Clothing test laboratories and makers of protective workwear measure how well a complete outfit insulates and how well it lets sweat evaporate. Test subjects vary too much, and a still dummy misses the air that walking pumps through a garment. They need a walking, sweating thermal manikin with its own wheeled stand, for use inside a climatic chamber. It is a premium instrument, and 15 are built a year.

The figure wears ordinary men's clothing, size M, with nothing piercing the garment. Two people dress it without a ladder. It walks for hours in a test, and must also be able to sit. Technicians work beside it, so moving drive parts should be out of reach on every side.

The laboratory already has a cabinet outside the chamber that gives 48 V DC up to 30 A, 5 V and an RS-232 link, and a water tank with 3 mm tube. The chamber has 230 V sockets.

| Need | Target or limit |
|---|---|
| Height of the figure | 1.6 to 1.8 m |
| Separately measured zones | 26 |
| Heating | at least 600 W per m² of skin |
| Sweating | at least 400 ml/h per m², spread over the whole skin |
| Gait (ISO 15831) | 45 double steps a minute; step 0.63 ± 0.10 m; wrist travel 0.53 ± 0.10 m |
| Wet clothing carried | 20 kg |
| Pull on a hand or foot, no damage | 150 N |
| Push of a blocked limb | at most 200 N |
| Position for dressing | feet on the floor |
| Space while walking | 2.6 m long, 1.2 m wide, 2.4 m high |
| Mass, undressed | at most 140 kg |
| Chamber air | 10 to 40 °C, with condensation |

The designer's answer:

**Keeping the drive's heat out of the measurement**

I start with the smallest quantity, the heat. With the skin at 34 °C, the room at 20 °C and 0.3 m² K/W of clothing and air, the flow is 14 / 0.3 = 47 W/m², or 80 W for a man's 1.7 m². Motors in shoulders and hips that lose only 5 W each would add 20 W, a quarter of the reading. So no joint gets a motor, and the stand swings its limbs from behind.

Four servo drives in the stand would allow any gait, but the standard asks for one, and four axes have to be kept in step. One shaft with two cranks 180° apart does that mechanically. Each crank drives two links. One goes to the top of a leg lever, above its pivot; the other to an arm lever, below its pivot. Hand and foot of one side therefore move oppositely, as in walking.

The throw is 100 mm. The leg link meets its lever 320 mm above the pivot and the push rod hangs 870 mm below. The lever turns 36.6°, so its foot travels 2 × 870 × sin 18.3° = 546 mm, and the ankle, further from its own pivot than the rod's eye, about 590 mm. The arm lever has 185 and 505 mm, turns 65.5° and also gives 546 mm.

A 0.37 kW motor at 1,370 rpm behind a 30:1 worm gives 45.7 rpm, so an inverter holds 45 close to mains frequency. Motor torque is 2.58 N m; at 72% efficiency the shaft could get 55 N m. I estimate 16 N m for walking, still to be measured. A friction clutch in the worm wheel slips at 40 N m. That is 400 N at the crank pin in mid-stroke, and 400 × 320 / 870 = 147 N at the foot. The lever's pivot then takes 547 N on two 6904 bearings, and its 25 × 25 × 2 steel tube sees 147 × 845 / 1,308 = 95 MPa beside the hub.

**Hanging a man by his crown**

Standing on its feet, the figure would need balance and ground clearance at every step. A bracket in the back would pierce the clothes. A post in the crown leaves through the collar, so the figure hangs with its soles 250 mm up. Twin booms of 50 × 50 slotted aluminium rise at 20° from the cage to hold it. It hangs 198 mm behind the front ends of the base rails, and the front castors swivel at 50 mm, so its weight stays inside the wheelbase.

The 25 mm square stainless post rises into a dock with a socket 76 mm long. A 150 N pull at a foot, 1.77 m below, makes 266 N m, or 3.5 kN at each end of the socket. The post carries 242 N m at its upper bolt hole: 242,000 / 1,729 mm³ = 140 MPa, against a yield point of about 205. Below it, a 30 × 25 mm bar of 7075 stiffens the neck. Alone it would see 237,000 / 2,292 = 103 MPa.

A hand winch lowers the figure by up to 400 mm over three pulleys. Body and wet clothes weigh 43 kg; the winch is rated for 250 kg. Once the figure is down and held by a brace, which isn't in the model yet, a screw pin frees the rope from the post, so a closed collar can pass.

**Joints that walk, pose and sit**

Shoulders and hips share one cartridge: a 20 mm hollow axle, two sealed 6904 bearings and a slit clamp ring. A hex key from outside sets the ring from free, for walking, to 25 N m, for posing; a level leg needs about 16. Elbows, knees and ankles are forks with short pivots and friction washers, because the rods move only wrist and calf. Hips fold 90° forward and knees 100°, once the clevis pins of the push rods are pulled.

**A skin that heats, sweats and opens**

The body needs 35 different shells. Laid-up composite would want a mould for nearly every one, for 15 bodies a year. I sinter them in an aluminium-filled PA12, with 5 mm walls, then seal and paint them. Sintering also gives me water ducts inside the ribs. I keep them straight, but the longest is 196 mm at 4 mm bore, and whether it clears of powder has to be tried. At 0.7 W/m K the wall drops 700 × 0.005 / 0.7 = 5 K at the mats' full 700 W/m². The nickel sensor wire therefore lies on the outside, under the coat.

Thirty-four bought heater mats line the shells, 1,190 W in all. One board per zone switches and reads them. Screwed lids with foam gaskets give access to the boards.

Water leaves 128 pores through restrictors. Drops on paint would only run down in tracks, so a tight wicking knit covers trunk, arms and legs. A hood, gloves and socks of the same knit, still to be modelled, come in the box and go on for wet tests; the hood is open at post, eyes and cheeks. At 1.8 bar, less 0.3 for the check valve, a pore passes 0.9 ml/min. A leg's 28 pores take 25 ml/min of the pump's 30. With eight lines opened one at a time, the mean is 128 × 0.9 / 8 = 14.4 ml/min, or 508 ml/h per m².

**Metal, plates and guards**

At this volume nothing in the stand deserves tooling. Bars are sawn from stock profile and joined by gussets and laser-cut 5 mm plates, whose holes follow the profiles' slots. Cranks are laser-cut steel with pressed-in pins of tempered 42CrMo4. Axles, housings and pivots are turned. Inside the body I use 7075 where bending is high, and a folded 8 mm steel yoke for the hips. The larger bearings are sealed, and the boards in the body are varnished against condensation.

Composite sheets, 4 mm thick with 0.5 mm aluminium skins, close the cage's sides. Their stiffness is 70,000 × 2 × 0.5 × 1.75² = 214,000 N mm² per mm of width. As a beam between its tabs, 841 mm long and 575 mm wide, a sheet bends 150 × 841³ / (48 × 214,000 × 575) = 15 mm under a push of 150 N, and the nearest moving bolt is 30 mm away. ABS of 3 mm would be 40 times softer and reach the levers. It is enough for the lower back, over 300 mm from them, where a slot of 74 mm above the sheet lets the motor's cable through. The winch's handle swings 61 mm into the cage there, so the sheet has a pocket 116 mm deep, glued up from the same ABS, which leaves 55 mm round the handle for a hand. Mesh with a clear pane covers the upper back, where the crank tips pass 6.5 mm inside the mesh. That is too close: between posts 335 mm apart the two have only 8,100 N mm² per mm, and a square of them bends 150 × 335² / (48 × 8,100) = 43 mm as a beam. Tension in the wires holds back a part of this, but I can't count on it to keep them off the cranks. The sides' composite sheet would bend 150 × 335² / (48 × 214,000) = 1.6 mm. The push rods sweep through the front, so I leave it open.

**Leads, assembly and service**

Power and data enter at the eyes and water at the cheeks, clear of the clothing. The 1,190 W draw 25 A at 48 V through a 4 mm² cable. Fused branches feed the limbs; a leg takes 274 / 48 = 5.7 A. Wires and tubes cross each joint near its axis, with slack.

The cage is bolted first, then levers, drive, guards, boom and boxes. The body grows from its spine: legs, arms, harnesses, then lids and covers. It is hoisted and docked, then dressed in knit and test garment, and the rods are coupled last. The reducer rides on the crank shaft and is held only by a torque arm, so it needs no alignment.

**Against the brief**

None of the changes still asked for here is in the model that follows; guards, rod couplings, cartridge, thigh brace and motor box hold up its release.

- Figure: met, 1,685 mm.
- Zones: met, 26.
- Heating: met by rating, 1,190 / 1.7 = 700 W/m². A part on the zone board may come near its temperature limit, so this needs a long test.
- Sweating: the rate is met on paper at 508 ml/h per m². With equal turns a pore gives 0.9 × 60 / 8 = 6.75 ml/h, and a hand only 2 × 6.75 / 0.037 = 365 ml/h per m². The controller therefore opens the arms' two valves 12% longer and the other six 4% shorter, which gives a hand 409 and no other zone under 410. That is 2% over the limit, without the restrictors' scatter, so their flow must be measured and, if it falls short, the relief valve set to 1.9 bar. The spread is to be tested: the soles have no pores, and get their water only through the socks. Each limb is one water line, so its zones can't be set apart.
- Gait: met, 45 double steps a minute, with about 0.59 m at the ankle and 0.55 m at the wrist.
- Walking for hours: not shown. An hour is 2,700 double steps, so the levers' welds must be worked out for fatigue from the measured walking force, and joints and wires need an endurance run.
- Clothing of 20 kg: to be tested.
- Pull of 150 N: missed sideways. At a foot it puts 133 N m on hip bearings 18 mm apart, so 7.4 kN on each, twice the static rating of a 6904. Forward and back, the sections worked out above hold. With the rods off, a knee's straps and bonded cups take 150 × 0.48 = 72 N m; these and the elbow's must still be worked out. The margin is thin at the hip's end stop, where 133 N m on two flanks of 2.7 × 4 mm at 8 mm radius presses the axle's slot with nearly 800 MPa. The cartridge needs bearings 40 mm apart, for 133 / 0.04 = 3,300 N each, and a stop plate 8 mm thick, which halves that pressure, with a thicker stop pin. Room for all three has to be found.
- Blocked limb: 147 N at the foot in mid-stroke, but missed at the knee and near the ends. The force grows as 147 / sin of the crank's angle from dead centre, and passes 200 N within 47° of it. Within about 24° a leg lever's tube passes the 235 MPa at which mild steel yields, and within about 20° an arm's rod can bow. A rod pushes 774 mm below the hip, so a leg blocked at the knee, 410 mm below it, takes 774 / 410 = 1.9 times as much. Each push rod therefore needs a coupling that gives way both ways below 100 N, set once the walking force is measured.
- Dressing: met; the feet need 250 of the 400 mm of travel. The collar is then 1.44 m up, within reach without a ladder; the dock's knob, at 2.0 m, must be tried by short people and, as its axis is level, may need a jointed rod to turn it from lower down. Nothing pierces the garment, but a trouser hem has to ride up at the heel, over the push rod's lug 116 mm above the sole. With the rope off nothing holds the figure up, so a brace on the base rails must first grip its thighs, with the hips clamped. Their 2 × 25 N m slip at 50 / 0.795 = 63 N on the crown, so one person steadies the trunk.
- Sitting: met only on a high seat. The joints fold far enough, but fully lowered the hip axis is still 740 mm up, so the seat must be about 630 mm high, with a footrest.
- Space: met as drawn, about 2.25 × 1.0 × 2.15 m, with the winch handle pointing out. The front fence must keep within 2.6 × 1.2 m, and open wide enough for two people to dress the figure.
- Mass: met by estimate as drawn, 126 kg; with the changes, to be weighed.
- Chamber air: not shown. The motor box has open vents and an unsealed mains inlet, and condensation can ruin its inverter. It needs a sealed inlet and a closed box that sheds the inverter's 25 W through its wall, and then a test.
- Drive out of reach: missed. Front and top are open, and an arm fits through the cable's slot at the back, 0.3 m from the cranks, and under the rails, 110 mm above the floor and 0.3 m from the leg levers. A firm push on the upper back can bend mesh and pane into the cranks. So people must keep out while it runs, and the only stop button is at the left rear. Mesh must close the bottom, and the top and the slot round their cables, and a mesh fence with an interlocked gate and a second stop button the front. At the upper back the sides' composite sheet must take the pane's place. With the other changes this may add 14 kg at most, and how the fence slows the air has to be measured.
- Cost: not costed.

design.py (build123d, millimetres) builds the pieces and their assembly, and ends with product, the parts list, where each made piece names the folder of its shop programs. Part 1 of 6:

FILE: design.py
"""Walking, sweating thermal manikin with 26 zones, hung from its motorised stand and dressed for a test."""

import cmath
import math
from bisect import bisect
from collections import defaultdict, namedtuple
from contextlib import contextmanager
from functools import cache

from build123d import *
from OCP.BRepBuilderAPI import BRepBuilderAPI_MakeFace  # OCP is build123d's own kernel
from OCP.Geom import Geom_BSplineSurface
from OCP.TColgp import TColgp_Array2OfPnt
from OCP.TColStd import TColStd_Array1OfInteger, TColStd_Array1OfReal


# The figure faces -y and its left side is +x. A point in the side view is written y + zj.
LEFT, RIGHT = 1, -1
SIDES = {LEFT: "left", RIGHT: "right"}
X, Y, Z = Vector(1, 0, 0), Vector(0, 1, 0), Vector(0, 0, 1)

# Stand: 50 x 50 slotted profile, two slots to a face
BAR, GRID = 50, 25
HALF, SLOT_AT = BAR / 2, GRID / 2
SLOT_W, SLOT_LIP, SLOT_DEEP = 6.5, 2.2, 8
PLATE_T, GUSSET_HOLE = 5, SLOT_AT + GRID
RAIL_X, RAIL_Z, RAIL_L = 385, 135, 1700
FRONT_Y, INNER_Y, REAR_Y = 745, 965, RAIL_L - HALF
INNER_X, TOP_Z, POST_PROUD = 200, 1610, 10
DECK_Z, ROOF_Z, WALL_X = RAIL_Z + HALF, TOP_Z + HALF, RAIL_X - HALF
CASTOR_PLATE = (100, 56, 10)
CASTOR_YS = (50, FRONT_Y, 1600)
CASTOR_TURNS = {RIGHT: (150, 205, 150), LEFT: (-25, 150, 25)}
BOOM_X, BOOM_L, BOOM_SLOPE, BOOM_FOOT_Y = 50, 915, 20, 1112
SLEEPER_Y, SLEEPER_Z = 668, ROOF_Z + HALF
GUARD_T, GUARD_Z, GUARD_GAP, GUARD_CORNER = 3, (172, 1572), 6, 48
SIDE_GUARD_T, BACK_GUARD_Z = 4, (165, 890)  # the motor's cable passes over the back guard
TAB_ZS, TAB_REACH, EYE_BOLT_X = (290, 865, 1440), 32, -115
MESH_Z, MESH_T, MESH_FRAME_T, MESH_FRAME_W, MESH_WIRE, PANE_T = (965, 1590), 3, 8, 40, 2, 2
ANGLE_L, ANGLE_LEG, ANGLE_T, ANGLE_LAP = 420, 36, 2, 130
PULLEY_R, ROPE_D, PULLEY_ARM, FOOT_PULLEY_Y = 22, 4, 58, 1200
POST_W, POST_Y, POST_Z = 25, -24, (1565, 1812)  # head post, in the body's frame
DOCK_Z, DOCK_H, DOCK_Y, KNOB_Z = 2023, 76, (-19, 44), 2000
POST_LEAD, POST_LINE = 2.5, (1722, 1, 0.3)  # chamfer at the top; z, width and depth of the line round the post
ROPE_EYE_L, ROPE_PIN_Z, ROPE_PIN_HEAD, ROPE_WELL = 45, POST_Z[1] - 36, (9, 6), (14, 48)  # the rope's eye lies in a well in the post, on a pin that comes out by hand
POST_STOP_Z = DOCK_Z - DOCK_H / 2 - 6.5  # a screw head behind the post meets the dock when the knob's thread is in line, short of the pulley
WINCH_Z, LIFT = 720, 400  # travel

# Walking drive
CRANK_AXIS, THROW, CRANK_ANGLE = 1578.5 + 1350j, 100, 108
LEG_PIVOT, LEG_LEVER_X, LEG_UP, LEG_DOWN = INNER_Y + 1097j, 116.5, 320, 870
ARM_PIVOT, ARM_LEVER_X, ARM_MID, ARM_DOWN = INNER_Y + 1535j, 302.5, 185, 505  # levers, links and their bolts pass the posts at a finger's 25 mm or more
LEG_LINK, ARM_LINK = 618, 614  # eye to eye in the side view
LEG_ROD, ARM_ROD, ROD_W, ROD_T = 694, 767, 20, 6
TIP_L, TIP_SCREWS, ROD_SHORT, ROD_SLOT = 185, (75, 165), 40, (55, 185)  # from the limb's eye; the slot sets a rod's length by 20 either way
TUBE, TUBE_WALL, TUBE_CORNER, HUB_W, HUB_L, SLEEVE_HOLE, WELD_CHAMFER = 25, 2, 3, 50, 30, 14.2, 1.2
CRANK_X, CRANK_T, SHAFT_D, KEY_W, PILLOW_X, DRIVE_PLATE_HALF = 139, 20, 25, 8, 92, 112  # the cranks and their pins pass plate, risers and sensor at 25 mm
GEAR_BASE, GEAR_CENTRES, GEAR_RATIO, GEAR_FLANGE = 60, 50, 30, 92  # worm reducer NMRL050
SLIP_TORQUE = 40  # N m, at which the clutch in the reducer's wheel slips
GEAR_FACE, GEAR_PCD, TORQUE_ARM, TORQUE_ARM_T, TORQUE_EYE = 45, 85, 100, 4, (-1, 15)  # it rides on the crank shaft, and only its torque arm holds it
DRIVE_PLATE_T, SUPPORT_T, STUB_SUPPORT_T, PIVOT_D = 10, 13, 23, 20
SHAFT_HIGH = REAR_Y - HALF - DRIVE_PLATE_T - CRANK_AXIS.real

# Body, standing on z = 0
BODY_Y, SOLE_Z = 222, 250
SHOULDER_Z, ELBOW_Z, WRIST_Z = 1335, 1060, 815
HIP_Z, KNEE_Z, ANKLE_Z = 890, 480, 70
NECK_Z, MIDRIFF_Z, HIP_SEAM_Z, KNEE_SEAM_Z = 1435, 1129, 772, 446
FLANK_X, ARM_FACE_X, HIP_FACE_X, ELBOW_X, WRIST_X, LEG_X = 163, 166, 126, 235, 270, 104
HIP_INNER_X, HIP_SHELF_Z = 2, HIP_Z - 42
WALL, MAT_T, SEAM, MAT_GAP = 5, 1.5, 0.5, 1  # wall and heater
GASKET_T, GASKET_FREE, GASKET_LIP = 2, 3, 1.5  # a foam strip sticks in a rebate behind each cover's edge, and the cover's screws squeeze it by a third
GLUE_GAP, SEAT_GAP = 0.4, 0.3  # a side, between two sintered pieces and round a metal piece in a sintered one
TORSO_SPLIT_Y, FACE_SPLIT_Y = -3, -68
EYE, CHEEK = (32, -126, 1580), (37, -121, 1545)
LUG_REACH, LUG_W, LUG_T, LUG_ROOT, LUG_CORNER, LUG_SCREW, LUG_GRIP = 20, 16, 12, 13, 6, 7, 5  # a lug is keyed into a pocket; with it the wrist is no bigger round than the hand
WRIST_LUG, ANKLE_LUG = (29, 828, LUG_REACH), (35, 116, LUG_REACH)  # y and z of the seat, length to the eye
RANGES = {"shoulder": (-180, 50), "elbow": (-100, 0), "hip": (-90, 30), "knee": (0, 100), "ankle": (-20, 45)}  # + swings back
BENT = {LEFT: {"elbow": -20, "knee": 4, "ankle": 20}, RIGHT: {"elbow": -20, "knee": 3, "ankle": 33}}

# Joints and frame inside the body
AXLE_D, AXLE_BORE, AXLE_FLANGE, AXLE_PCD, AXLE_SLOT = 20, 13, 52, 40, 8
HOUSING_D, HOUSING_L, HOUSING_FLANGE, HOUSING_PCD, FLANGE_T, STOP_R = 58, 30, 80, 68, 5, 23
STOP_D, STOP_FIT, FRICTION_T, PRESSURE_T = 5, 4.98, 1, 4  # the stops bear 150 N at the hand or foot
LARGE_SPRING_H = 0.7  # pressed 0.6, on the flat of its curve: it preloads a hip's or shoulder's bearings, and drags by 0.8 N m in walking
SMALL_SPRING, SMALL_SPRING_FREE, SMALL_SPRING_H = (15, 5.2, 0.7), 1.25, 0.85  # pressed 0.4 it gives 790 N, and 640 N after 0.1 of wear
SPRINGS_NESTED = {"elbow": 1, "knee": 2, "ankle": 1}  # on each side: 8 N m of friction, and 16 at the knee, which bears 44 N from its push rod
# A slit ring on each housing closes on the axle's flange. A hex key from outside sets it from free, for walking, to 25 N m; a level leg takes 16, an arm 5
CLAMP_T, CLAMP_BORE, CLAMP_SLIT, CLAMP_JAW, CLAMP_SCREW_R = 6, AXLE_FLANGE + 0.2, 6, 11, 33
BIG_BEARING, SMALL_BEARING = (20, 37, 9), (10, 22, 6)  # 6904 and 6900
CUP_D, CUP_FLANGE, CUP_DEEP, CUP_STOP_R, PIN_FLAT, THRUST_D = 38, 40, 7, 15, 4, 24
STRAP_W, STRAP_T, STRAP_R, STRAP_L, STRAP_OFF, STRAP_SCREWS = 22, 4, 20.5, 72, 3, (48, 64)
SPINE_Y, SPINE_T, SPINE_Z, SPINE_W = POST_Y + POST_W / 2, 10, (1007, 1630), 164
BRIDGE_Z, BRIDGE_L, BRIDGE_SECTION, BLADE_T = 1290, 292, (35, 20), 8
YOKE_X, YOKE_T, YOKE_W, YOKE_SLANT, YOKE_R = 138, 8, 52, 35, 8
ZONE_BOARD, ZONE_HOLES, BOARD_T, BOARD_LIFT = (60, 32), ((-26, 0), (26, 0)), 1.6, 4
ZONE_PLUGS = {"J1": (-16.5, 0), "J2": (16.5, 0), "J3": (0, 11.5)}
MASTER_BOARD, MASTER_HOLES, MASTER_Z = (140, 84), ((-65, -37), (-65, 37), (65, -37), (65, 37)), 1215
MASTER_BRANCHES = {"head": ("J3", 20, 32), "chest": ("J4", -20, 32), "left arm": ("J5", 46, 32), "right arm": ("J6", -46, 32), "stomach": ("J7", -20, -32), "left leg": ("J8", 46, -32), "right leg": ("J9", -46, -32)}
AMBIENT_BOARD, AMBIENT_HOLES = (80, 100), ((-35, -45), (-35, 45), (35, -45), (35, 45))
PILLAR_D, RIB_T, GALLERY_D, GALLERY_DEEP, INLET_AT = 14, 8, 4, 9, 11
TUBE_D, DUCT_D, THROAT_D, RESTRICTOR_L, PORE_SUNK = 3, 3.4, 2.4, 6, 1.5  # restrictors of 3, and tubes that stay with their shell, are bonded into the ducts
PUSH_IN_D, PUSH_IN_BARBS, PUSH_IN_L, COLLET_H = 6, 6.1, 5.5, 1.5  # a tube that leaves its shell ends in a push-in fitting
RELIEF, GAUGE, PORT_THREAD = (10, 22), (11, 22), 4  # diameter and length of the relief valve and the pressure sensor, and length of their M5 threads
VEIN_D, VEIN_DEEP, PORE_BOSS_D, CROSS_D = 7, 13, 14, 12
O_RING, O_RING_SEAT = (4, 2), (8.4, 1.5)
STALK_D, STALK_L, DRAIN_D, UPSTAND = 2.5, 8, 4, 6
PILOT_D, PILOT_DEEP = 2.3, 8.6  # for tapping screws 2.9 x 9.5
EAR_REACH, EAR_Z, TIE_SLOT = 13, (8.5, 11.5), (5, 2)  # bridges for cable ties, on both sides of each pillar

# Skins. Each row: z, x from and to, y from and to, and how full the section is (2: an ellipse).
HEAD = [(NECK_Z, -54, 54, -78, 38, 2.1), (1450, -53, 53, -84, 36, 2.1), (1462, -55, 55, -120, 35, 2.1), (1476, -59, 59, -134, 35, 2.1),
        (1500, -66, 66, -136, 37, 2.2), (1540, -74, 74, -134, 47, 2.3), (1580, -77, 77, -133, 55, 2.3), (1685, -77, 77, -133, 57, 2.2)]
TORSO = [(905, -163, 163, -92, 125, 3), (965, -156, 156, -94, 110, 2.6), (1010, -139, 139, -95, 92, 2.35), (1065, -131, 131, -96, 85, 2.4),
         (MIDRIFF_Z, -137, 137, -103, 88, 2.5), (1200, -150, 150, -114, 98, 2.7), (1245, -158, 158, -116, 105, 2.8), (1290, -172, 172, -108, 104, 2.8),
         (1340, -182, 182, -90, 94, 2.6), (1378, -176, 176, -74, 77, 2.3), (1400, -135, 135, -72, 62, 2.1), (1420, -78, 78, -74, 48, 2), (NECK_Z, -56, 56, -78, 40, 2.1)]
UPPER_ARM = [(1066, 195, 275, -41, 40, 2.1), (1150, 186, 270, -45, 44, 2.1), (1220, 174, 261, -48, 47, 2.1), (1280, 161, 251, -49, 49, 2.1), (1390, 134, 234, -50, 50, 2.1)]
FOREARM = [(WRIST_Z, 247, 293, -30, 30, 2.3), (870, 232, 294, -35, 35, 2.2), (930, 218, 290, -39, 39, 2.1), (1000, 201, 284, -43, 43, 2.1), (ELBOW_Z, 196, 274, -39, 39, 2), (1099, 196, 274, -39, 39, 2)]
PALM = [(712, 261, 287, -49, 48, 3), (750, 257, 289, -46, 44, 2.8), (780, 250, 291, -42, 38, 2.5), (800, 248, 292, -34, 33, 2.3), (WRIST_Z, 247, 293, -30, 30, 2.3)]
FINGERS = [(-34, -42, 668, 10.5), (-11, -15, 660, 10.5), (12, 11, 667, 10), (33, 35, 682, 9)]  # y at the root and the tip, z of the tip, radius
THUMB = [(708, 222, 242, -66, -46, 2), (738, 223, 246, -66, -42, 2), (765, 229, 260, -56, -22, 2), (788, 244, 276, -38, -2, 2), (806, 260, 278, -20, 2, 2)]
HIP = [(HIP_SEAM_Z, 16, 174, -84, 84, 2.2), (800, 6, 174, -86, 94, 2.3), (840, -16, 171, -88, 107, 2.3), (986, -30, 166, -88, 104, 2.2)]
THIGH = [(490, 51, 157, -55, 53, 2.1), (540, 50, 158, -59, 55, 2.1), (600, 42, 164, -68, 61, 2.1), (700, 27, 172, -80, 76, 2.1), (HIP_SEAM_Z, 16, 174, -84, 84, 2.2)]
KNEE = [(KNEE_SEAM_Z, 53, 155, -50, 54, 2.1), (532, 52, 156, -52, 52, 2)]
CALF = [(84, 70, 138, -35, 35, 2.2), (140, 70, 138, -35, 37, 2.2), (200, 66, 142, -37, 44, 2.1), (290, 54, 156, -42, 61, 2.1), (360, 48, 162, -47, 68, 2.1), (KNEE_SEAM_Z, 53, 155, -50, 54, 2.1)]
# The foot lies along its own z, from heel to toe, with its sole toward +y.
FOOT = [(-64, 72, 136, -60, 8, 2.5), (-10, 68, 140, -78, 9, 2.5), (35, 64, 145, -78, 9, 2.5), (80, 58, 152, -58, 7, 2.6), (125, 54, 155, -41, 6, 2.8), (194, 55, 151, -32, 5, 2.8)]
FOOT_FRAME, SOLE_T = Rot(0, 0, 180) * Rot(-90, 0, 0), 9
FOOT_ROWS = [(z, -x1, -x0, *rest) for z, x0, x1, *rest in FOOT]

# A hollow limb. crown: depth of its top dome; keel: (x, z) of the two pillars, between which a rib carries the boards and the
# sweat gallery; deck: y of the rib's top; split: y of the lid's seat; lid: z from and to, and its outer x; pores: shares of the rib's length at which
# it opens to the front
Limb = namedtuple("Limb", "rows crown keel deck split lid boards pores crosses")
LIMBS = {
    "upper arm": Limb(UPPER_ARM, 55, ((209, 1285), (227, 1165)), -20, 4, (1150, 1299, 400), 1, (0.16, 0.5), ((0.25, -24), (0.75, 24))),
    "forearm": Limb(FOREARM, 39, ((240, 1019), (263, 866)), -15, 3, (854, 1031, 400), 2, (0.5, 0.85), ((0.15, -24), (0.15, 24))),
    "hip": Limb(HIP, 96, ((60, 951), (60, 796)), -22, 14, (784, 963, 102), 2, (0.2, 0.5), ((0.72, 30), (0.8, -30))),
    "thigh": Limb(THIGH, 0, ((97, 745), (103, 590)), -25, 3, (576, 759, 400), 2, (0.5,), ((0.14, -40), (0.14, 40), (0.85, -32), (0.85, 32))),
    "calf": Limb(CALF, 0, ((LEG_X, 418), (LEG_X, 200)), -14, 12, (170, 433, 400), 3, (0.12, 0.55, 0.9), ((0.35, -28), (0.35, 28), (0.66, 24))),
}
# A fork joint: x and z of its middle, radius of the tongue's ball, half width of the tongue
Fork = namedtuple("Fork", "x z ball half")
FORKS = {"elbow": Fork(ELBOW_X, ELBOW_Z, 39, 29), "knee": Fork(LEG_X, KNEE_Z, 52, 40), "ankle": Fork(LEG_X, ANKLE_Z, 33, 23)}
FORK_OF = {"upper arm": "elbow", "thigh": "knee", "calf": "ankle"}
# A torso shell: -1 front or 1 back, z from and to, x and z of its pillars, y of its hubs' tops, side of its water inlet,
# and its veins on either side: z and turn from the middle of each pore
Panel = namedtuple("Panel", "face z pillar deck inlet veins")
PANELS = {
    "chest": Panel(-1, (MIDRIFF_Z + SEAM, NECK_Z - SEAM), (68, 1280), -80, LEFT, (((1355, 0.45),), ((1225, 0.3), (1235, 0.95), (1160, 0.9), (1155, 0.3)))),
    "shoulders": Panel(1, (MIDRIFF_Z + SEAM, NECK_Z - SEAM), (68, 1264), 76, RIGHT, (((1350, 0.45),), ((1220, 0.3), (1230, 0.95), (1160, 0.9), (1155, 0.3)))),
    "stomach": Panel(-1, (900, MIDRIFF_Z), (62, 1050), -64, RIGHT, (((1100, 0.35), (1090, 0.95)), ((1010, 0.4),))),
    "back": Panel(1, (900, MIDRIFF_Z), (62, 1065), 54, LEFT, (((1105, 0.35), (1095, 0.95)), ((1015, 0.4), (975, 0.6)))),
}
# Spots on the skin, as z and turn: the pores of one side, and the stalks of each zone's sensor wire
HEAD_PORES, FACE_PORES, FOOT_PORES, PALM_PORE_Z = ((1570, 0.65), (1630, 1.56), (1500, 1.5)), ((1510, 2.7), (1630, 2.58)), ((75, 2.4), (145, 2.6)), 757
SENSORS = {"head": ((1620, 0.3), (1520, -0.3)), "face": ((1645, math.pi),), "chest": ((1320, 2.5), (1195, -2.55)), "shoulders": ((1310, -0.65), (1190, 0.6)), "stomach": ((1085, math.pi), (1015, -2.2)),
           "back": ((1095, 0), (1000, 0.9)), "upper arm": ((1215, 2.2), (1215, 0.9)), "forearm": ((945, 2.2), (945, 0)), "hip": ((865, 2.9), (812, 2), (860, -0.15), (812, -0.4)),
           "thigh": ((665, 2.4), (665, -2.4), (680, 0.7), (680, -0.7)), "calf": ((305, 2.3), (305, -2.3), (385, 0), (250, 0)), "hand": ((780, math.pi / 2), (738, -math.pi / 2)), "foot": ((90, math.pi), (20, -1.7)),
           "knee": ((464, 2.7),)}
SOLE_STALK = (LEG_X, -20, 0)


def hanging(length, angle):
    """A side-view vector that hangs straight down at angle 0 and swings back as the angle grows."""
    return -1j * cmath.rect(length, math.radians(angle))


def swing_of(vector):
    return math.degrees(cmath.phase(vector * 1j))


def meet(a, to_a, b, to_b, hand):
    """The point at these distances from a and b, on the left (1) or right (-1) of the line from a to b."""
    span = abs(b - a)
    along = (to_a**2 - to_b**2 + span**2) / (2 * span)
    return a + (b - a) / span * complex(along, hand * math.sqrt(to_a**2 - along**2))


def beside(x, point):
    return Vector(x, point.real, point.imag)


def frame(origin, z_dir=Z, x_dir=None):
    return Location(Plane(origin=Vector(origin), x_dir=x_dir, z_dir=z_dir))


def point_in(place, point):
    return (place * Pos(Vector(point))).position


def way_in(place, way):
    return point_in(place, way) - place.position


def swung(z, angle):
    return Pos(0, 0, z) * Rot(angle, 0, 0) * Pos(0, 0, -z)


@cache
def gait(side):
    """Where the pins of one side's linkage lie, and the angles that they give its joints."""
    crank = CRANK_AXIS + hanging(THROW, CRANK_ANGLE + 90 * (1 + side))
    leg_link, arm_link = meet(LEG_PIVOT, LEG_UP, crank, LEG_LINK, 1), meet(ARM_PIVOT, ARM_MID, crank, ARM_LINK, -1)
    found = {"crank": crank, "leg link": leg_link, "arm link": arm_link, **BENT[side],
             "leg rod": LEG_PIVOT - (leg_link - LEG_PIVOT) * LEG_DOWN / LEG_UP, "arm rod": ARM_PIVOT + (arm_link - ARM_PIVOT) * ARM_DOWN / ARM_MID}
    for limb, root, root_z, middle, (y, z, reach), rod in (("leg", "hip", HIP_Z, "knee", ANKLE_LUG, LEG_ROD), ("arm", "shoulder", SHOULDER_Z, "elbow", WRIST_LUG, ARM_ROD)):
        axis = complex(BODY_Y, SOLE_Z + root_z)
        eye = 1j * (FORKS[middle].z - root_z) + complex(y + reach, z - FORKS[middle].z) * cmath.rect(1, math.radians(found[middle]))
        found[f"{limb} eye"] = meet(axis, abs(eye), found[f"{limb} rod"], rod, -1)
        found[root] = swing_of(found[f"{limb} eye"] - axis) - swing_of(eye)
    return found


# Features. Each works on the piece that is being built.
CUT, KEEP = Mode.SUBTRACT, Mode.INTERSECT
FAR = 1800
ALL = (-FAR, FAR)
PITCH = {3: 0.5, 4: 0.7, 5: 0.8, 6: 1, 8: 1.25, 10: 1.5}
CLEAR = {3: 3.4, 4: 4.5, 5: 5.5, 6: 6.6, 8: 9}
Bore = namedtuple("Bore", "at along d depth kind", defaults=["plain"])  # plain, port (blind), chamfered, reamed, tapped, blind tapped, or sunk for a screw of size d
cutters = []


@contextmanager
def one_cut():
    """The cuts inside are made in one pass, which is much quicker on a sculpted piece."""
    cutters.append([])
    yield
    add(cutters.pop(), mode=CUT, clean=False)


def feature(solid, mode):
    if cutters and mode == CUT:
        cutters[-1].append(solid)
    else:
        add(solid, mode=mode, clean=False)


def block(xs=ALL, ys=ALL, zs=ALL, mode=Mode.ADD, at=Pos()):
    low, high = zip(sorted(xs), sorted(ys), sorted(zs))
    feature(at * Solid.make_box(*(b - a for a, b in zip(low, high)), Plane(low)), mode)


def peg(start, along, d, length, mode=Mode.ADD, at=Pos()):
    feature(at * Solid.make_cylinder(d / 2, length, Plane(origin=start, z_dir=along)), mode)


def prism(plane, corners, length, mode=Mode.ADD):
    face = Face(Wire.make_polygon([plane.from_local_coords(corner) for corner in corners]))
    feature(Solid.extrude(face, plane.z_dir * length), mode)


def spun(profile, mode=Mode.ADD, at=Pos()):
    """A profile of (diameter, z) revolved about z."""
    feature(at * Solid.revolve(Face(Wire.make_polygon([(d / 2, 0, z) for d, z in profile])), 360, Axis.Z), mode)


def ring(outer, inner, z0, z1, mode=Mode.ADD, at=Pos()):
    spun([(inner, z0), (outer, z0), (outer, z1), (inner, z1)], mode, at)


def hexagon(flats, z0, z1, mode=Mode.ADD):
    corners = [cmath.rect(flats / math.sqrt(3), k * math.pi / 3) for k in range(6)]
    prism(Plane.XY.offset(z0), [(c.real, c.imag) for c in corners], z1 - z0, mode)


def countersink(at, size, depth, well=0.0):
    """The seat of an ISO 10642 screw whose head's top lies at the origin of at, under a well of this depth."""
    head, hole = 2.24 * size, CLEAR[size]
    mouth = [(head + 0.6, 0.3), (head + 0.6, well), (0, well)] if well else [(head, 0), (0, 0)]
    spun([(0, -depth), (hole, -depth), (hole, (hole - head) / 2), *mouth], CUT, at)


def drill(bores):
    for bore in bores:
        mouth = frame(bore.at, -Vector(bore.along))
        if bore.kind == "sunk":
            countersink(mouth, bore.d, bore.depth)
        elif bore.kind == "chamfered":
            spun([(0, 0), (bore.d + 2 * WELD_CHAMFER, 0), (bore.d, -WELD_CHAMFER), (bore.d, -bore.depth), (0, -bore.depth)], CUT, mouth)
        elif bore.kind == "port":
            spun([(0, 0), (bore.d, 0), (bore.d, -bore.depth), (0, -bore.depth - 0.3 * bore.d)], CUT, mouth)
        elif bore.kind == "blind tapped":
            core, end = bore.d - PITCH[bore.d], bore.depth + 3 * PITCH[bore.d]
            spun([(0, 0), (bore.d, 0), (bore.d, -bore.depth), (core, -bore.depth), (core, -end), (0, -end - 0.3 * core)], CUT, mouth)
        else:
            peg(bore.at, bore.along, bore.d, bore.depth, CUT)


def circle_of(diameter, count=4, first=45):
    return [((c := cmath.rect(diameter / 2, math.radians(first + 360 * k / count))).real, c.imag) for k in range(count)]


def grid_of(xs, ys):
    return [(x, y) for x in xs for y in ys]


def both(value):
    return (-value, value)


def flat_plate(xs, ys, thickness, holes=(), d=CLEAR[6], corner=2):
    with BuildSketch() as outline:
        with Locations((sum(xs) / 2, sum(ys) / 2)):
            RectangleRounded(xs[1] - xs[0], ys[1] - ys[0], corner)
        for hole in holes:
            with Locations(hole):
                Circle(d / 2, mode=CUT)
    extrude(outline.sketch, thickness)


def mirrored(piece):
    return mirror(piece, Plane.YZ, mode=Mode.PRIVATE)


# Sculpted bodies
def blend(rows, z):
    """The row at z, on curves that pass through the given rows and never overshoot them."""
    z = min(max(z, rows[0][0]), rows[-1][0])
    k = min(bisect([row[0] for row in rows], z), len(rows) - 1) - 1
    rates = [[(v - u) / (b[0] - a[0]) for u, v in zip(a, b)] for a, b in zip(rows, rows[1:])]
    slopes = [rates[0], *([2 * p * q / (p + q) if p * q > 0 else 0 for p, q in zip(a, b)] for a, b in zip(rates, rates[1:])), rates[-1]]
    h = rows[k + 1][0] - rows[k][0]
    t = (z - rows[k][0]) / h
    return [(1 + 2 * t) * (1 - t) ** 2 * a + t * (1 - t) ** 2 * h * p + t * t * (3 - 2 * t) * b + t * t * (t - 1) * h * q for a, b, p, q in zip(rows[k], rows[k + 1], slopes[k], slopes[k + 1])]


def girth(rows, z, inset=0.0, crown=0, foot=0):
    """The section at z, inset under the skin: its middle, half sizes and fullness. crown and foot are the depths of domed ends."""
    row, below, above = blend(rows, z), blend(rows, z - 6), blend(rows, z + 6)
    x0, x1, y0, y1 = (row[i] + inset * math.hypot(1, (above[i] - below[i]) / (above[0] - below[0])) * (1 if i % 2 else -1) for i in range(1, 5))
    rise = max(0, (z - rows[-1][0] + crown) / (crown - inset) if crown else 0, (rows[0][0] + foot - z) / (foot - inset) if foot else 0)
    size = math.sqrt(max(1 - rise**2, 0)) / 2
    return (x0 + x1) / 2, (y0 + y1) / 2, (x1 - x0) * size, (y1 - y0) * size, row[5]


def on_girth(section, z, turn):
    """The point of a section in this direction from its middle; turn 0 is the back, pi the front."""
    x, y, a, b, n = section
    reach = (abs(math.sin(turn)) ** n + abs(math.cos(turn)) ** n) ** (-1 / n)
    return Vector(x + a * reach * math.sin(turn), y + b * reach * math.cos(turn), z)


def on_skin(rows, z, turn, crown=0, shape=lambda point, turn: point):
    """The frame on the skin at this height and turn, with its z pointing out."""
    at = lambda rise, swing: shape(on_girth(girth(rows, z + rise, 0, crown), z + rise, turn + swing), turn + swing)
    return frame(at(0, 0), (at(2, 0) - at(-2, 0)).cross(at(0, 0.03) - at(0, -0.03)))


def through_skin(rows, crown, point, face):
    """The frame in which a line along y through the point leaves the skin, at the front (-1) or the back."""
    x, _, z = point
    middle_x, middle_y, a, b, n = girth(rows, z, crown=crown)
    return frame((x, middle_y + face * b * (1 - abs((x - middle_x) / a) ** n) ** (1 / n), z), Y * face)


def poles_through(points, closed):
    """The poles of an evenly knotted cubic spline through the points."""
    columns, n = [], len(points)
    for given in zip(*points):
        d = list(given)
        for i in list(range(n) if closed else range(1, n - 1)) * 16:
            d[i] = (6 * given[i] - d[i - 1] - d[(i + 1) % n]) / 4
        d += d[:closed]
        columns.append([given[0], (2 * d[0] + d[1]) / 3, *d[1:-1], (2 * d[-1] + d[-2]) / 3, given[closed - 1]])
    return list(zip(*columns))


def fair_loft(loops):
    """A cubic loft through closed loops of points, capped at both ends."""
    net = [poles_through(line, False) for line in zip(*(poles_through([tuple(point) for point in loop], True) for loop in loops))]
    poles, knots, counts = TColgp_Array2OfPnt(1, len(net), 1, len(net[0])), [], []
    for i, line in enumerate(net):
        for k, pole in enumerate(line):
            poles.SetValue(i + 1, k + 1, Vector(pole).to_pnt())
    for size in (len(net) - 2, len(net[0]) - 2):
        knots.append(TColStd_Array1OfReal(1, size))
        counts.append(TColStd_Array1OfInteger(1, size))
        for k in range(1, size + 1):
            knots[-1].SetValue(k, k)
            counts[-1].SetValue(k, 4 if k in (1, size) else 1)
    wall = Face(BRepBuilderAPI_MakeFace(Geom_BSplineSurface(poles, *knots, *counts, 3, 3), 1e-6).Face())
    return Solid(Shell([wall, *(Face(Wire([edge])) for edge in wall.edges() if edge.is_closed)]))


def skin(rows, inset=0.0, crown=0, foot=0, step=16, points=20, crowd=0.0, shape=None, wall=0.0):
    """A smooth solid lofted through rows, or the inside of its wall. crowd gathers the points at the front; shape moves each of them (features, folds, bends)."""
    past, inset = 0.4 * inset, inset + wall
    low = rows[0][0] + (foot - 0.995 * (foot - inset) if foot else -past)
    high = rows[-1][0] - (crown - 0.995 * (crown - inset) if crown else -past)
    fine = [low + (high - low) * (1 - math.cos(k * math.pi / 160)) / 2 for k in range(161)]
    sizes, run = [girth(rows, z, inset, crown, foot) for z in fine], [0]
    for k in range(160):
        run.append(run[-1] + math.hypot(fine[k + 1] - fine[k], max(abs(sizes[k + 1][i] - sizes[k][i]) for i in (2, 3))))
    count, loops = max(round(run[-1] / step), 5), []
    turns = [(t := 2 * math.pi * (k + 0.5) / points) + crowd * math.sin(t) for k in range(points)]
    for i in range(count + 1):
        length = run[-1] * i / count
        k = min(bisect(run, length), 160) - 1
        z = fine[k] + (fine[k + 1] - fine[k]) * (length - run[k]) / (run[k + 1] - run[k])
        section = girth(rows, z, inset, crown, foot)
        loops.append([shape(on_girth(section, z, turn), turn) if shape else on_girth(section, z, turn) for turn in turns])
    return fair_loft(loops)


def thin_skin(rows, inset, wall, crown=0, **options):
    """A lofted wall, open at the bottom, and at the top unless it has a crown. A negative wall lies outside the rows."""
    outer, inner = (skin(rows, inset, crown, wall=depth, **options).faces() for depth in sorted((0, wall)))
    bottoms, tops = zip(*(faces.filter_by(GeomType.PLANE).sort_by(Axis.Z) for faces in (outer, inner)))
    rim = lambda wide, narrow: [Face(wide.outer_wire(), [narrow.outer_wire()])]
    return Solid(Shell([*(outer + inner).filter_by(GeomType.BSPLINE), *rim(*bottoms), *(tops if crown else rim(*tops))]))


def bump(offset, width):
    return math.exp(-((offset / width) ** 2))


def ease(value, start, end):
    t = min(max((value - start) / (end - start), 0), 1)
    return t * t * (3 - 2 * t)


# Bought parts
def screw_shank(d, length, top=0.0):
    return [(0, -length), (0.8 * d, -length), (d, 0.1 * d - length), (d, top)]


@cache
def make_button_screw(d, length):
    head = {3: 5.7, 4: 7.6, 5: 9.5, 6: 10.5}[d]
    with BuildPart() as screw:
        spun([*screw_shank(d, length), (head, 0), (head, 0.08 * d), (0.82 * head, 0.33 * d), (0.5 * head, 0.55 * d), (0, 0.55 * d)])
        hexagon(0.62 * d, 0.2 * d, d, CUT)
    return screw.part


@cache
def make_sunk_screw(d, length):
    with BuildPart() as screw:
        spun([*screw_shank(d, length, -0.62 * d), (2.24 * d, 0), (0, 0)])
        hexagon(0.62 * d, -0.4 * d, 1, CUT)
    return screw.part


@cache
def make_cap_screw(d, length):
    head = {3: 5.5, 4: 7, 5: 8.5, 6: 10, 8: 13, 10: 16}[d]
    with BuildPart() as screw:
        spun([*screw_shank(d, length), (head, 0), (head, 0.9 * d), (head - 0.2 * d, d), (0, d)])
        hexagon(0.78 * d, 0.45 * d, d, CUT)
    return screw.part


@cache
def make_hexagon_bolt(d, length):
    with BuildPart() as bolt:
        spun([*screw_shank(d, length), (0, 0)])
        hexagon({6: 10, 10: 16}[d], 0, {6: 4, 10: 6.4}[d])
    return bolt.part


@cache
def make_set_screw(d, length):
    with BuildPart() as screw:
        spun([*screw_shank(d, length), (0, 0)])
        hexagon(d / 2, -0.4 * d, 1, CUT)
    return screw.part


@cache
def make_tapping_screw(d, length):
    with BuildPart() as screw:
        spun([(0, -length), (0.6, -length), (d, 2.3 - length), (d, 0), (5.5, 0), (5.5, 1.4), (3.6, 2.4), (0, 2.4)])
        block(both(1.3), both(0.3), (1, 3), CUT)
        block(both(0.3), both(1.3), (1, 3), CUT)
    return screw.part


@cache
def make_nut(d, flats, height, collar=0):
    with BuildPart() as nut:
        hexagon(flats, 0, height)
        if collar:
            spun([(0, height), (flats - 1, height), (flats - 3, height + collar), (0, height + collar)])
        peg((0, 0, -1), Z, d, 20, CUT)
    return nut.part


@cache
def make_ring(outer, inner, z0, z1):
    """A washer, shim, restrictor, threaded insert or bearing ring."""
    with BuildPart() as part:
        ring(outer, inner, z0, z1)
    return part.part


@cache
def make_o_ring(bore, cord):
    with BuildPart() as seal:
        Torus((bore + cord) / 2, cord / 2)
    return seal.part


@cache
def make_dowel(d, length):
    with BuildPart() as dowel:
        spun([(0, 0), (d - 0.6, 0), (d, 0.5), (d, length - 0.5), (d - 0.6, length), (0, length)])
    return dowel.part


@cache
def make_disc_spring(outer, inner, thickness, height):
    with BuildPart() as spring:
        spun([(outer, 0), (outer, thickness), (inner + 2, height), (inner, height), (inner, height - thickness), (outer - 2, 0)])
    return spring.part


@cache
def make_ring_nut(outer, height):
    with BuildPart() as nut:
        ring(outer, 20, 0, height)
        for turn in range(0, 360, 90):
            block((outer / 2 - 1.5, outer), both(2), mode=CUT, at=Rot(0, 0, turn))
    return nut.part


@cache
def make_slot_nut():
    with BuildPart() as nut:
        half = [(5.5, -SLOT_LIP), (5.5, -4.8), (4.1, -6.4)]
        prism(Plane.YZ.offset(-7), half + [(-y, z) for y, z in half[::-1]], 14)
        peg((0, 0, 0), -Z, 6, 10, CUT)
    return nut.part


@cache
def make_eye_bolt():
    with BuildPart() as bolt:
        spun([*screw_shank(6, 7), (13, 0), (13, 4), (5, 6), (5, 25), (0, 25)])
        with Locations(frame((0, 0, 33), Y)):
            Torus(8, 3)
    return bolt.part


@cache
def make_gusset():
    with BuildPart() as gusset:
        prism(Plane.XY.offset(-HALF), [(0, 0), (BAR, 0), (BAR, PLATE_T), (PLATE_T, BAR), (0, BAR)], BAR)
        prism(Plane.XY.offset(-BAR), [(PLATE_T, PLATE_T), (BAR - 4, PLATE_T), (PLATE_T, BAR - 4)], 2 * BAR, CUT)
        for z in both(SLOT_AT):
            for leg, up in ((X, Y), (Y, X)):
                peg(leg * GUSSET_HOLE + Z * z, up, CLEAR[6], PLATE_T, CUT)
                peg(leg * GUSSET_HOLE + Z * z + up * (PLATE_T + 1), up, 12, BAR, CUT)
    return gusset.part


@cache
def make_end_cap():
    with BuildPart() as cap:
        flat_plate(both(HALF), both(HALF), 3)
        for x, y in grid_of(both(SLOT_AT), both(SLOT_AT)):
            peg((x, y, 0), -Z, CORE_HOLE + 0.06, 8)
    return cap.part


@cache
def make_tube_plug():
    with BuildPart() as plug:
        flat_plate(both(TUBE / 2), both(TUBE / 2), 4, corner=4)
        with BuildSketch():
            RectangleRounded(TUBE - 2 * TUBE_WALL, TUBE - 2 * TUBE_WALL, 2)
            Rectangle(17.8, 17.8, mode=CUT)
        extrude(amount=-13)
    return plug.part


@cache
def make_rod_bush():
    with BuildPart() as bush:
        spun([(8.04, 1), (15, 1), (15, 0), (10, 0), (10, -4.5), (8.04, -4.5)])
    return bush.part


CLEVIS_L, CLEVIS_HOLE, CLIP_WIRE, CLIP_L = 25, 21.5, 1.6, 36  # ISO 2341 B and DIN 11024


@cache
def make_clevis_pin():
    with BuildPart() as pin:
        spun([*screw_shank(7.97, CLEVIS_L), (14, 0), (14, 2), (12, 3), (0, 3)])
        peg((-5, 0, -CLEVIS_HOLE), X, 2, 10, CUT)
    return pin.part


@cache
def make_spring_clip():
    grip, loop, bend, y = (8 + CLIP_WIRE) / 2, 2.4 * CLIP_WIRE, 2 * CLIP_WIRE, 3.2 * CLIP_WIRE
    x = math.sqrt((grip + bend) ** 2 - y**2)
    back = -x - math.sqrt((bend + loop) ** 2 - (y - loop) ** 2)
    f, g, tip = loop / (loop + bend), grip / (grip + bend), CLIP_L + back - loop - CLIP_WIRE / 2
    with BuildPart() as clip:
        with BuildLine() as wire:
            last = Line((tip, 0), (back, 0))
            for point in ((back + f * (-x - back), loop + f * (y - loop)), (-g * x, g * y), (g * x, g * y), (x + 0.77 * bend, y - 0.64 * bend)):
                last = TangentArc(last @ 1, point, tangent=last % 1)
        with BuildSketch(Plane((tip, 0, 0), z_dir=-X)):
            Circle(CLIP_WIRE / 2)
        sweep(path=wire.line)
    return clip.part


@cache
def make_earth_pillar():
    with BuildPart() as pillar:
        hexagon(10, 0, EARTH_PILLAR_L)
        peg((0, 0, 0), -Z, 6, 7)
        peg((0, 0, EARTH_PILLAR_L), -Z, 6, 10, CUT)
    return pillar.part


@cache
def make_key(length):
    with BuildPart() as key:
        with BuildSketch():
            SlotOverall(length, KEY_W, rotation=90)
        extrude(amount=7)
    return key.part


@cache
def make_shoulder_screw(d, length):
    with BuildPart() as screw:
        spun([*screw_shank(6, length + 11, -length), (d - 0.03, -length), (d - 0.03, 0), (13, 0), (13, 5), (12, 5.5), (0, 5.5)])
        hexagon(4, 2.5, 6, CUT)
    return screw.part


@cache
def make_standoff(length):
    with BuildPart() as standoff:
        hexagon(5.5, 0, length)
        peg((0, 0, 0), -Z, 3, 6)
        peg((0, 0, length), -Z, 3, 6, CUT)
    return standoff.part


@cache
def make_dock_knob():
    with BuildPart() as knob:
        spun([*screw_shank(8, KNOB_L), (16, 0), (16, 12), (38, 16), (38, 24), (32, 27), (0, 27)])
        for x, y in circle_of(44, 6):
            peg((x, y, 10), Z, 13, 20, CUT)
    return knob.part


@cache
def make_rope_eye():
    with BuildPart() as eye:
        peg((0, -2.5, 0), Y, 12.5, 5)
        spun([(0, 4), (4, 4), (7.5, 11), (7.5, ROPE_EYE_L), (0, ROPE_EYE_L)])
        peg((0, -5, -0.1), Y, 6.2, 10, CUT)
    return eye.part


@cache
def make_rope_pin():
    head, high = ROPE_PIN_HEAD
    with BuildPart() as pin:
        spun([*screw_shank(6, POST_W), (head, 0), (head, high - 0.5), (head - 1, high), (0, high)])
    return pin.part


@cache
def make_reducer_case():
    with BuildPart() as case:
        with BuildSketch(Plane.YZ):
            with Locations(((GEAR_BASE - 84) / 2, 0)):
                RectangleRounded(GEAR_BASE + 84, 120, 10)
        extrude(amount=43, both=True)
        for side, z in grid_of(SIDES, range(-48, 49, 16)):
            block((side * 37, side * 50), (-90, -50), (z - 5, z + 5), CUT)  # cooling ribs
        peg((-GEAR_FACE, 0, 0), X, GEAR_PCD + 13, 2 * GEAR_FACE)
        for y, z in circle_of(GEAR_PCD):
            peg((-GEAR_FACE, y, z), X, 8, 10, CUT)
        worm_axis = Pos(0, -GEAR_CENTRES, -GEAR_FLANGE)
        spun([(0, 3), (70, 3), (70, 0), (105, 0), (105, 7), (56, 7), (56, 40), (0, 40)], at=worm_axis)  # IEC 71 B14
        for x, y in circle_of(IEC_MOTOR_BOLTS):
            peg((x, y, 0), Z, CLEAR[6], 7, CUT, worm_axis)
        peg((0, 0, 0), Z, 24.2, GEAR_FLANGE + 50.2, CUT, worm_axis)
        peg((0, 0, 40), Z, 32.2, 10, CUT, worm_axis)
        peg((-50, 0, 0), X, 40.1, 100, CUT)
        peg((-12.2, 0, 0), X, 80, 24.4, CUT)
        for x, z in REDUCER_FEET:
            peg((x, GEAR_BASE, z), -Y, 8, 14, CUT)
    return case.part


@cache
def make_torque_arm():
    with BuildPart() as arm:
        with BuildSketch():
            Circle(GEAR_PCD / 2 + 9)
            Polygon((0, -40), (TORQUE_ARM, -14), (TORQUE_ARM, 14), (0, 40), align=None)
            Circle(30, mode=CUT)
        extrude(amount=TORQUE_ARM_T)
        peg((TORQUE_ARM, 0, 0), Z, 32, TORQUE_EYE[1] - 1)  # rubber bush
        peg((TORQUE_ARM, 0, TORQUE_EYE[0]), Z, 16, TORQUE_EYE[1] - TORQUE_EYE[0])
        peg((TORQUE_ARM, 0, TORQUE_EYE[0]), Z, 10.2, 20, CUT)
        drill(downward(circle_of(GEAR_PCD), TORQUE_ARM_T, CLEAR[8]))
    return arm.part


@cache
def make_reducer_wheel():
    with BuildPart() as wheel:
        ring(40, SHAFT_D, -46, 46)
        ring(75, 39, -12, 12)
        ring(56, SHAFT_D, 46, 60)  # the torque limiter's springs and ring nut
        block(both(KEY_W / 2), (0, KEYWAY_TOP), mode=CUT)
    return wheel.part


@cache
def make_reducer_worm():
    with BuildPart() as worm:
        peg((0, 0, 4), Z, 24, GEAR_FLANGE + 46)
        peg((0, 0, 40), Z, 32, 10)  # thrust collar
        peg((0, 0, 0), Z, IEC_MOTOR_D, 32, CUT)
        block(both(2.5), (0, 9.3), (0, 32), CUT)
    return worm.part


@cache
def make_turn_sensor():
    with BuildPart() as sensor:
        spun([(0, -12), (12, -12), (12, 30), (7, 34), (0, 34)])
        hexagon(17, 0, 4)
    return sensor.part


@cache
def make_gland(d, cable):
    with BuildPart() as gland:
        spun([(0, -9), (d, -9), (d, 0), (d + 3, 3), (d + 3, 14), (d - 1, 19), (0, 19)])
        hexagon(d + 4, 0, 3)
        peg((0, 0, -10), Z, cable, 30, CUT)
    return gland.part


@cache
def make_stop_button():
    with BuildPart() as button:
        spun([(0, -40), (21, -40), (21, -14), (22, -14), (22, 0), (29, 0), (29, 8), (20, 10), (20, 18), (40, 20), (40, 27), (30, 32), (0, 33)])
    return button.part


@cache
def make_start_button():
    with BuildPart() as button:
        spun([(0, -40), (21, -40), (21, -14), (22, -14), (22, 0), (29, 0), (28, 10), (22, 10), (22, 12), (0, 12)])
    return button.part


@cache
def make_mains_inlet():
    with BuildPart() as inlet:
        flat_plate(both(23), both(17), 2, [(x, 0) for x in both(18)], 3.2)
        block(both(13.5), both(15.5), (-24, 0))
        prism(Plane.XY.offset(-15), [(-12, -4), (12, -4), (12, 7), (7, 12), (-7, 12), (-12, 7)], 20, CUT)  # IEC 60320 C14
        for x, y in ((-7, 2), (7, 2), (0, 6)):
            block((x - 1, x + 1), (y - 2, y + 2), (-16, -2))
    return inlet.part


def footed_unit(width, length, height):
    flat_plate(both(width / 2), both(length / 2 + 10), 2, [(0, y) for y in both(length / 2 + 5.5)], 3.4)
    block(both(width / 2), both(length / 2), (1, height))


@cache
def make_inverter():
    with BuildPart() as inverter:
        footed_unit(*INVERTER)
        for x in range(-24, 25, 8):
            block((x - 2.5, x + 2.5), zs=(6, 26), mode=CUT)  # heat sink
        block(both(22), (5, 30), (INVERTER[2] - 1, FAR), CUT)
    return inverter.part


@cache
def make_contactor():
    with BuildPart() as contactor:
        footed_unit(*CONTACTOR)
        block(both(CONTACTOR[0] / 2), both(12), (10, CONTACTOR[2] + 8))
    return contactor.part


@cache
def make_reservoir():
    with BuildPart() as tank:
        footed_unit(*RESERVOIR)
        fillet(tank.edges().group_by(Axis.Z)[-1], 8)
    return tank.part


@cache
def make_pump():
    with BuildPart() as pump:
        footed_unit(*PUMP)
        peg((0, 0, 5), Z, 28, PUMP[2] + 18)
    return pump.part


@cache
def make_eye_socket():
    with BuildPart() as socket:
        spun([(0, -18), (17, -18), (17, -13), (20, -13), (20, 0), (25, 0), (25, 3), (22, 6), (14, 6), (14, -5), (0, -5)])
    return socket.part


@cache
def make_eye_plug():
    with BuildPart() as plug:
        spun([(0, -9), (14, -9), (14, 0), (21, 0), (21, 18), (16, 20), (16, 32), (13, 34), (12, 40), (10, PLUG_L), (0, PLUG_L)])
    return plug.part


@cache
def make_water_coupling():
    with BuildPart() as coupling:
        spun([(3, -20), (5, -20), (5, -13), (12, -13), (12, 0), (19, 0), (19, 10), (17, 12), (10, 12), (10, 1), (3, 1)])
        block(both(4), (8, 12), (8, 11))  # thumb latch
    return coupling.part


@cache
def make_push_in_fitting():
    with BuildPart() as fitting:
        spun([(TUBE_D, -PUSH_IN_L), (PUSH_IN_D - 1, -PUSH_IN_L), (PUSH_IN_BARBS, 0.5 - PUSH_IN_L), (PUSH_IN_BARBS, 0), (4.4, 0), (4.4, 0.8), (PUSH_IN_D, 0.8), (PUSH_IN_D, COLLET_H), (TUBE_D, COLLET_H)])
    return fitting.part


@cache
def make_relief_valve():
    d, length = RELIEF
    with BuildPart() as valve:
        spun([(0, 0), (2, 0), (2, -PORT_THREAD), (5, -PORT_THREAD), (5, 0), (d, 0), (d, length - 5), (PUSH_IN_D, length - 4), (PUSH_IN_D, length), (0, length)])
        hexagon(d - 0.5, 1, 6)
    return valve.part


@cache
def make_pressure_sensor():
    d, length = GAUGE
    with BuildPart() as sensor:
        spun([(0, 0), (2, 0), (2, -PORT_THREAD), (5, -PORT_THREAD), (5, 0), (d, 0), (d, length - 4), (5, length), (0, length)])
        hexagon(d + 1, length - 10, length - 5)
    return sensor.part


MOUNT_H = 6


@cache
def make_tie_mount():
    with BuildPart() as mount:
        flat_plate(both(9), both(8), 1.5)
        block(both(5), both(2.5), (1, MOUNT_H))
        block(both(3), zs=(1.5, 4.2), mode=CUT)
    return mount.part


def probe(drop, body):
    """A probe on a stiff stem, which bends down from a stud; body is its outline from the top."""
    spun([(0, -10), (6, -10), (6, 0), (12, 0), (12, 10), (0, 10)], at=frame((0, 0, 0), X))
    with BuildLine() as stem:
        Line((5, 0, 0), (5, -8, 0))
        ThreePointArc((5, -8, 0), (5, -8 - 22 * math.sqrt(0.5), 22 * math.sqrt(0.5) - 22), (5, -30, -22))
        Line((5, -30, -22), (5, -30, -drop - 1))
    add(Solid.sweep(Face(Wire.make_circle(1.8, Plane((5, 0, 0), z_dir=Y))), Wire(stem.edges())))
    spun([(0, 0), *body, (0, body[-1][1])], at=Pos(5, -30, -drop))


@cache
def make_wind_probe():
    with BuildPart() as part:
        probe(40, [(8, 0), (14, -5), (14, -30), (4, -34), (4, -80), (8, -83), (8, -88), (3, -91)])
    return part.part


@cache
def make_humidity_probe():
    with BuildPart() as part:
        probe(60, [(6, 0), (9, -8), (9, -105), (13, -107), (13, -128)])
    return part.part


@cache
def make_air_probe():
    with BuildPart() as part:
        probe(70, [(5, 0), (5, -20), (3, -22), (3, -60)])
    return part.part

CASTOR_D = 75  # wheel diameter
CASTOR_W = 25  # tread width
CASTOR_H = 100  # total height, floor to plate top
CASTOR_PL = 77  # plate length
CASTOR_PW = 56  # plate width
CASTOR_PT = 2.5  # plate thickness
CASTOR_HX = 61.5  # bolt holes apart, along the plate's length
CASTOR_HY = 42  # bolt holes apart, along its width
CASTOR_HOLE = 6.6  # bolt hole
CASTOR_OFF = 30  # axle behind the swivel axis
CASTOR_HUB = 32  # hub length, between the fork's legs
CASTOR_AXLE = 8  # axle bolt
CASTOR_T = 2.5  # fork sheet thickness
CASTOR_RACE = 50  # diameter of the swivel bearing
CASTOR_RH = 13  # height of the swivel bearing
CASTOR_RIVET = (-CASTOR_OFF - 0.2 * CASTOR_D, 0, 0.99 * CASTOR_D - CASTOR_H + 6)  # pivot of the brake pedal


@cache
def make_castor_top():
    with BuildPart() as plate:
        with Locations((0, 0, -CASTOR_PT / 2)):
            Box(CASTOR_PL, CASTOR_PW, CASTOR_PT)
        fillet(plate.edges().filter_by(Axis.Z), 2.5 * CASTOR_PT)
        with GridLocations(CASTOR_HX, CASTOR_HY, 2, 2):
            Hole(CASTOR_HOLE / 2)
        with Locations((0, 0, -CASTOR_PT)):  # upper ball race
            Cone(0.36 * CASTOR_RACE, 0.46 * CASTOR_RACE, 0.45 * CASTOR_RH, rotation=(180, 0, 0), align=(Align.CENTER, Align.CENTER, Align.MIN))
        floor = CASTOR_PT + CASTOR_RH + CASTOR_T
        with Locations((0, 0, -floor / 2 - 0.2)):  # king pin, riveted under the fork
            Cylinder(CASTOR_AXLE / 2 + 1, floor)
        with Locations((0, 0, -floor - 0.2)):
            Cone(0.8 * CASTOR_AXLE + 1, 0.6 * CASTOR_AXLE, 0.3 * CASTOR_AXLE, rotation=(180, 0, 0), align=(Align.CENTER, Align.CENTER, Align.MIN))
        Cylinder(0.8 * CASTOR_AXLE, CASTOR_PT, mode=Mode.SUBTRACT)  # the pin's head lies sunk in the plate
    return plate.part


@cache
def make_castor_fork():
    top, axle = -CASTOR_PT - CASTOR_RH, CASTOR_D / 2 - CASTOR_H
    with BuildPart() as fork:
        with BuildSketch(Plane.YZ):  # bent sheet: a crown and two legs
            with Locations((0, top - CASTOR_H)):
                RectangleRounded(CASTOR_HUB + 2 * CASTOR_T, 2 * CASTOR_H, 2.5 * CASTOR_T)
                RectangleRounded(CASTOR_HUB, 2 * CASTOR_H - 2 * CASTOR_T, 1.5 * CASTOR_T, mode=Mode.SUBTRACT)
        extrude(amount=2 * CASTOR_D, both=True)
        with BuildSketch(Plane.XZ):  # outline from the side
            with Locations((-CASTOR_OFF, axle)):
                Circle(1.3 * CASTOR_AXLE)
            with Locations((0, top - CASTOR_RH / 2)):
                Rectangle(CASTOR_RACE, CASTOR_RH)
            with Locations(CASTOR_RIVET[::2]):
                Circle(5)
            make_hull()
        extrude(amount=CASTOR_D, both=True, mode=Mode.INTERSECT)
        with Locations((-CASTOR_RACE / 2 - CASTOR_D, 0, top)):  # the crown is open above the pedal
            Box(2 * CASTOR_D, CASTOR_HUB, 6 * CASTOR_T, mode=Mode.SUBTRACT)
        with Locations((0, 0, top)):  # lower ball race
            Cone(CASTOR_RACE / 2, 0.46 * CASTOR_RACE, 0.5 * CASTOR_RH, align=(Align.CENTER, Align.CENTER, Align.MIN))
        with Locations((0, 0, top)):
            Cylinder(CASTOR_AXLE / 2 + 1.1, 3 * CASTOR_RH, mode=Mode.SUBTRACT)
        with Locations(Location((-CASTOR_OFF, 0, axle), (90, 0, 0))):
            Cylinder(CASTOR_AXLE / 2, CASTOR_HUB + 2 * CASTOR_T + 1.6 * CASTOR_AXLE)
        for side in (-1, 1):  # bolt head and nut
            with BuildSketch(Plane((-CASTOR_OFF, side * (CASTOR_HUB / 2 + CASTOR_T), axle), (1, 0, 0), (0, side, 0))):
                RegularPolygon(0.8 * CASTOR_AXLE, 6, major_radius=False)
            extrude(amount=0.65 * CASTOR_AXLE)
        with Locations(Location(CASTOR_RIVET, (90, 0, 0))):
            Cylinder(2.5, CASTOR_HUB + 2 * CASTOR_T + 2)  # the pedal's rivet
    return fork.part


@cache
def make_castor_wheel():
    with BuildPart() as wheel:
        with Locations(Location((-CASTOR_OFF, 0, CASTOR_D / 2 - CASTOR_H), (90, 0, 0))):
            Cylinder(CASTOR_D / 2, CASTOR_W)
        fillet(wheel.edges().filter_by(GeomType.CIRCLE), 0.16 * CASTOR_W)
        for side in (-1, 1):
            with Locations(Location((-CASTOR_OFF, side * CASTOR_W / 2, CASTOR_D / 2 - CASTOR_H), (90, 0, 0))):
                Cylinder(0.38 * CASTOR_D, 0.06 * CASTOR_W, mode=Mode.SUBTRACT)  # the rim lies in from the tread
                Cylinder(0.33 * CASTOR_D, 0.6 * CASTOR_W, mode=Mode.SUBTRACT)
        with Locations(Location((-CASTOR_OFF, 0, CASTOR_D / 2 - CASTOR_H), (90, 0, 0))):
            Cylinder(0.9 * CASTOR_AXLE + 2, CASTOR_HUB - 0.4)
            Cylinder(CASTOR_AXLE / 2 + 0.1, 2 * CASTOR_HUB, mode=Mode.SUBTRACT)
    return wheel.part


@cache
def make_castor_pedal():
    x, _, z = CASTOR_RIVET
    tip = -CASTOR_OFF - CASTOR_D / 2 - 22.7
    with BuildPart() as pedal:
        with BuildSketch(Plane.XZ):
            with Locations((x, z)):
                Circle(4)
            with Locations((x - 0.18 * CASTOR_D, z - 2)):
                Circle(1.3)
            make_hull()
        extrude(amount=CASTOR_HUB / 2 - 0.4, both=True)
        with BuildSketch(Plane.XZ):  # tread plate for the foot
            with Locations((x - 0.18 * CASTOR_D, z - 2), (tip, z - 0.1 * CASTOR_D)):
                Circle(1.3)
            make_hull()
        extrude(amount=CASTOR_HUB / 2 - 0.4, both=True)
        with Locations(Location((x, 0, z), (90, 0, 0))):
            Cylinder(2.6, 2 * CASTOR_HUB, mode=Mode.SUBTRACT)
    return pedal.part


PILLOW_BLOCK_H = 36.5  # shaft height
PILLOW_BLOCK_L = 140  # length of the foot
PILLOW_BLOCK_A = 38  # width of the foot
PILLOW_BLOCK_E = 105  # bolt spacing
PILLOW_BLOCK_HOLE = 13  # bolt slot width
PILLOW_BLOCK_SLOT = 18  # bolt slot length
PILLOW_BLOCK_G = 15  # foot thickness at the bolts
PILLOW_BLOCK_TOP = 71  # height in all
PILLOW_BLOCK_BODY = 23  # width of the housing round the bearing
PILLOW_BLOCK_BORE = 25  # shaft diameter
PILLOW_BLOCK_SEAT = 52  # ball seat of the insert
PILLOW_BLOCK_B = 34.1  # inner ring's length
PILLOW_BLOCK_SHORT = 14.3  # inner ring from the middle to its short end
PILLOW_BLOCK_BO = 17  # insert's outer ring width
PILLOW_BLOCK_RIM = 33.7  # inner ring's outside
PILLOW_BLOCK_GRUB = 6  # two grub screws, 120 degrees apart
PILLOW_BLOCK_END = 5  # grub screws from the long end
INNER_RING = Location((0, PILLOW_BLOCK_SHORT, PILLOW_BLOCK_H), (90, 0, 0))
GRUB_SEATS = [Pos(0, 0, PILLOW_BLOCK_B - PILLOW_BLOCK_END) * Rot(0, 0, turn) * frame((PILLOW_BLOCK_BORE / 2, 0, 0), X) for turn in (80, -160)]


@cache
def make_pillow_block_housing():
    hub = PILLOW_BLOCK_TOP - PILLOW_BLOCK_H
    with BuildPart() as housing:
        with BuildSketch():
            RectangleRounded(PILLOW_BLOCK_L, PILLOW_BLOCK_A, 0.3 * PILLOW_BLOCK_A)
        extrude(amount=PILLOW_BLOCK_G)
        fillet(housing.edges().group_by(Axis.Z)[-1], 2)
        with BuildSketch(Plane.XZ):
            with Locations((0, PILLOW_BLOCK_H)):
                Circle(hub)
            Polygon((-1.12 * hub, 0.5 * PILLOW_BLOCK_G), (1.12 * hub, 0.5 * PILLOW_BLOCK_G), (hub, PILLOW_BLOCK_H), (-hub, PILLOW_BLOCK_H), align=None)
        extrude(amount=PILLOW_BLOCK_BODY / 2, both=True)
        split(bisect_by=Plane.XY)  # nothing hangs below the foot
        with Locations(Pos(0, 0, PILLOW_BLOCK_H) * Rot(0, 40, 0)):  # the grease nipple
            Cylinder(3.5, hub + 3, align=(Align.CENTER, Align.CENTER, Align.MIN))
            Cylinder(2.2, hub + 7, align=(Align.CENTER, Align.CENTER, Align.MIN))
        with Locations((0, 0, PILLOW_BLOCK_H)):
            Sphere(PILLOW_BLOCK_SEAT / 2 + 0.2, mode=Mode.SUBTRACT)  # the insert swivels in this seat
        with Locations((0, PILLOW_BLOCK_BODY / 2, PILLOW_BLOCK_H)):
            Box(PILLOW_BLOCK_BO + 0.6, PILLOW_BLOCK_BODY, PILLOW_BLOCK_SEAT + 0.4, mode=Mode.SUBTRACT)  # the insert goes in here, turned on edge
        Box(1.7 * hub, PILLOW_BLOCK_A - 14, 0.6 * PILLOW_BLOCK_G, mode=Mode.SUBTRACT)  # hollow below
        with BuildSketch():
            with Locations((-PILLOW_BLOCK_E / 2, 0), (PILLOW_BLOCK_E / 2, 0)):
                SlotOverall(PILLOW_BLOCK_SLOT, PILLOW_BLOCK_HOLE)
        extrude(amount=PILLOW_BLOCK_G, mode=Mode.SUBTRACT)
    return housing.part


@cache
def make_pillow_block_outer_ring():
    with BuildPart() as ring:
        Sphere(PILLOW_BLOCK_SEAT / 2)
        Cylinder(PILLOW_BLOCK_SEAT, PILLOW_BLOCK_BO, mode=Mode.INTERSECT)
        Cylinder(PILLOW_BLOCK_RIM / 2 + 0.05, PILLOW_BLOCK_BO, mode=Mode.SUBTRACT)
        with Locations((0, 0, -PILLOW_BLOCK_BO / 2), (0, 0, PILLOW_BLOCK_BO / 2)):
            Cylinder(0.2 * PILLOW_BLOCK_RIM + 0.3 * PILLOW_BLOCK_SEAT, 2.4, mode=Mode.SUBTRACT)  # the seals lie a little deep
    return Location((0, 0, PILLOW_BLOCK_H), (90, 0, 0)) * ring.part
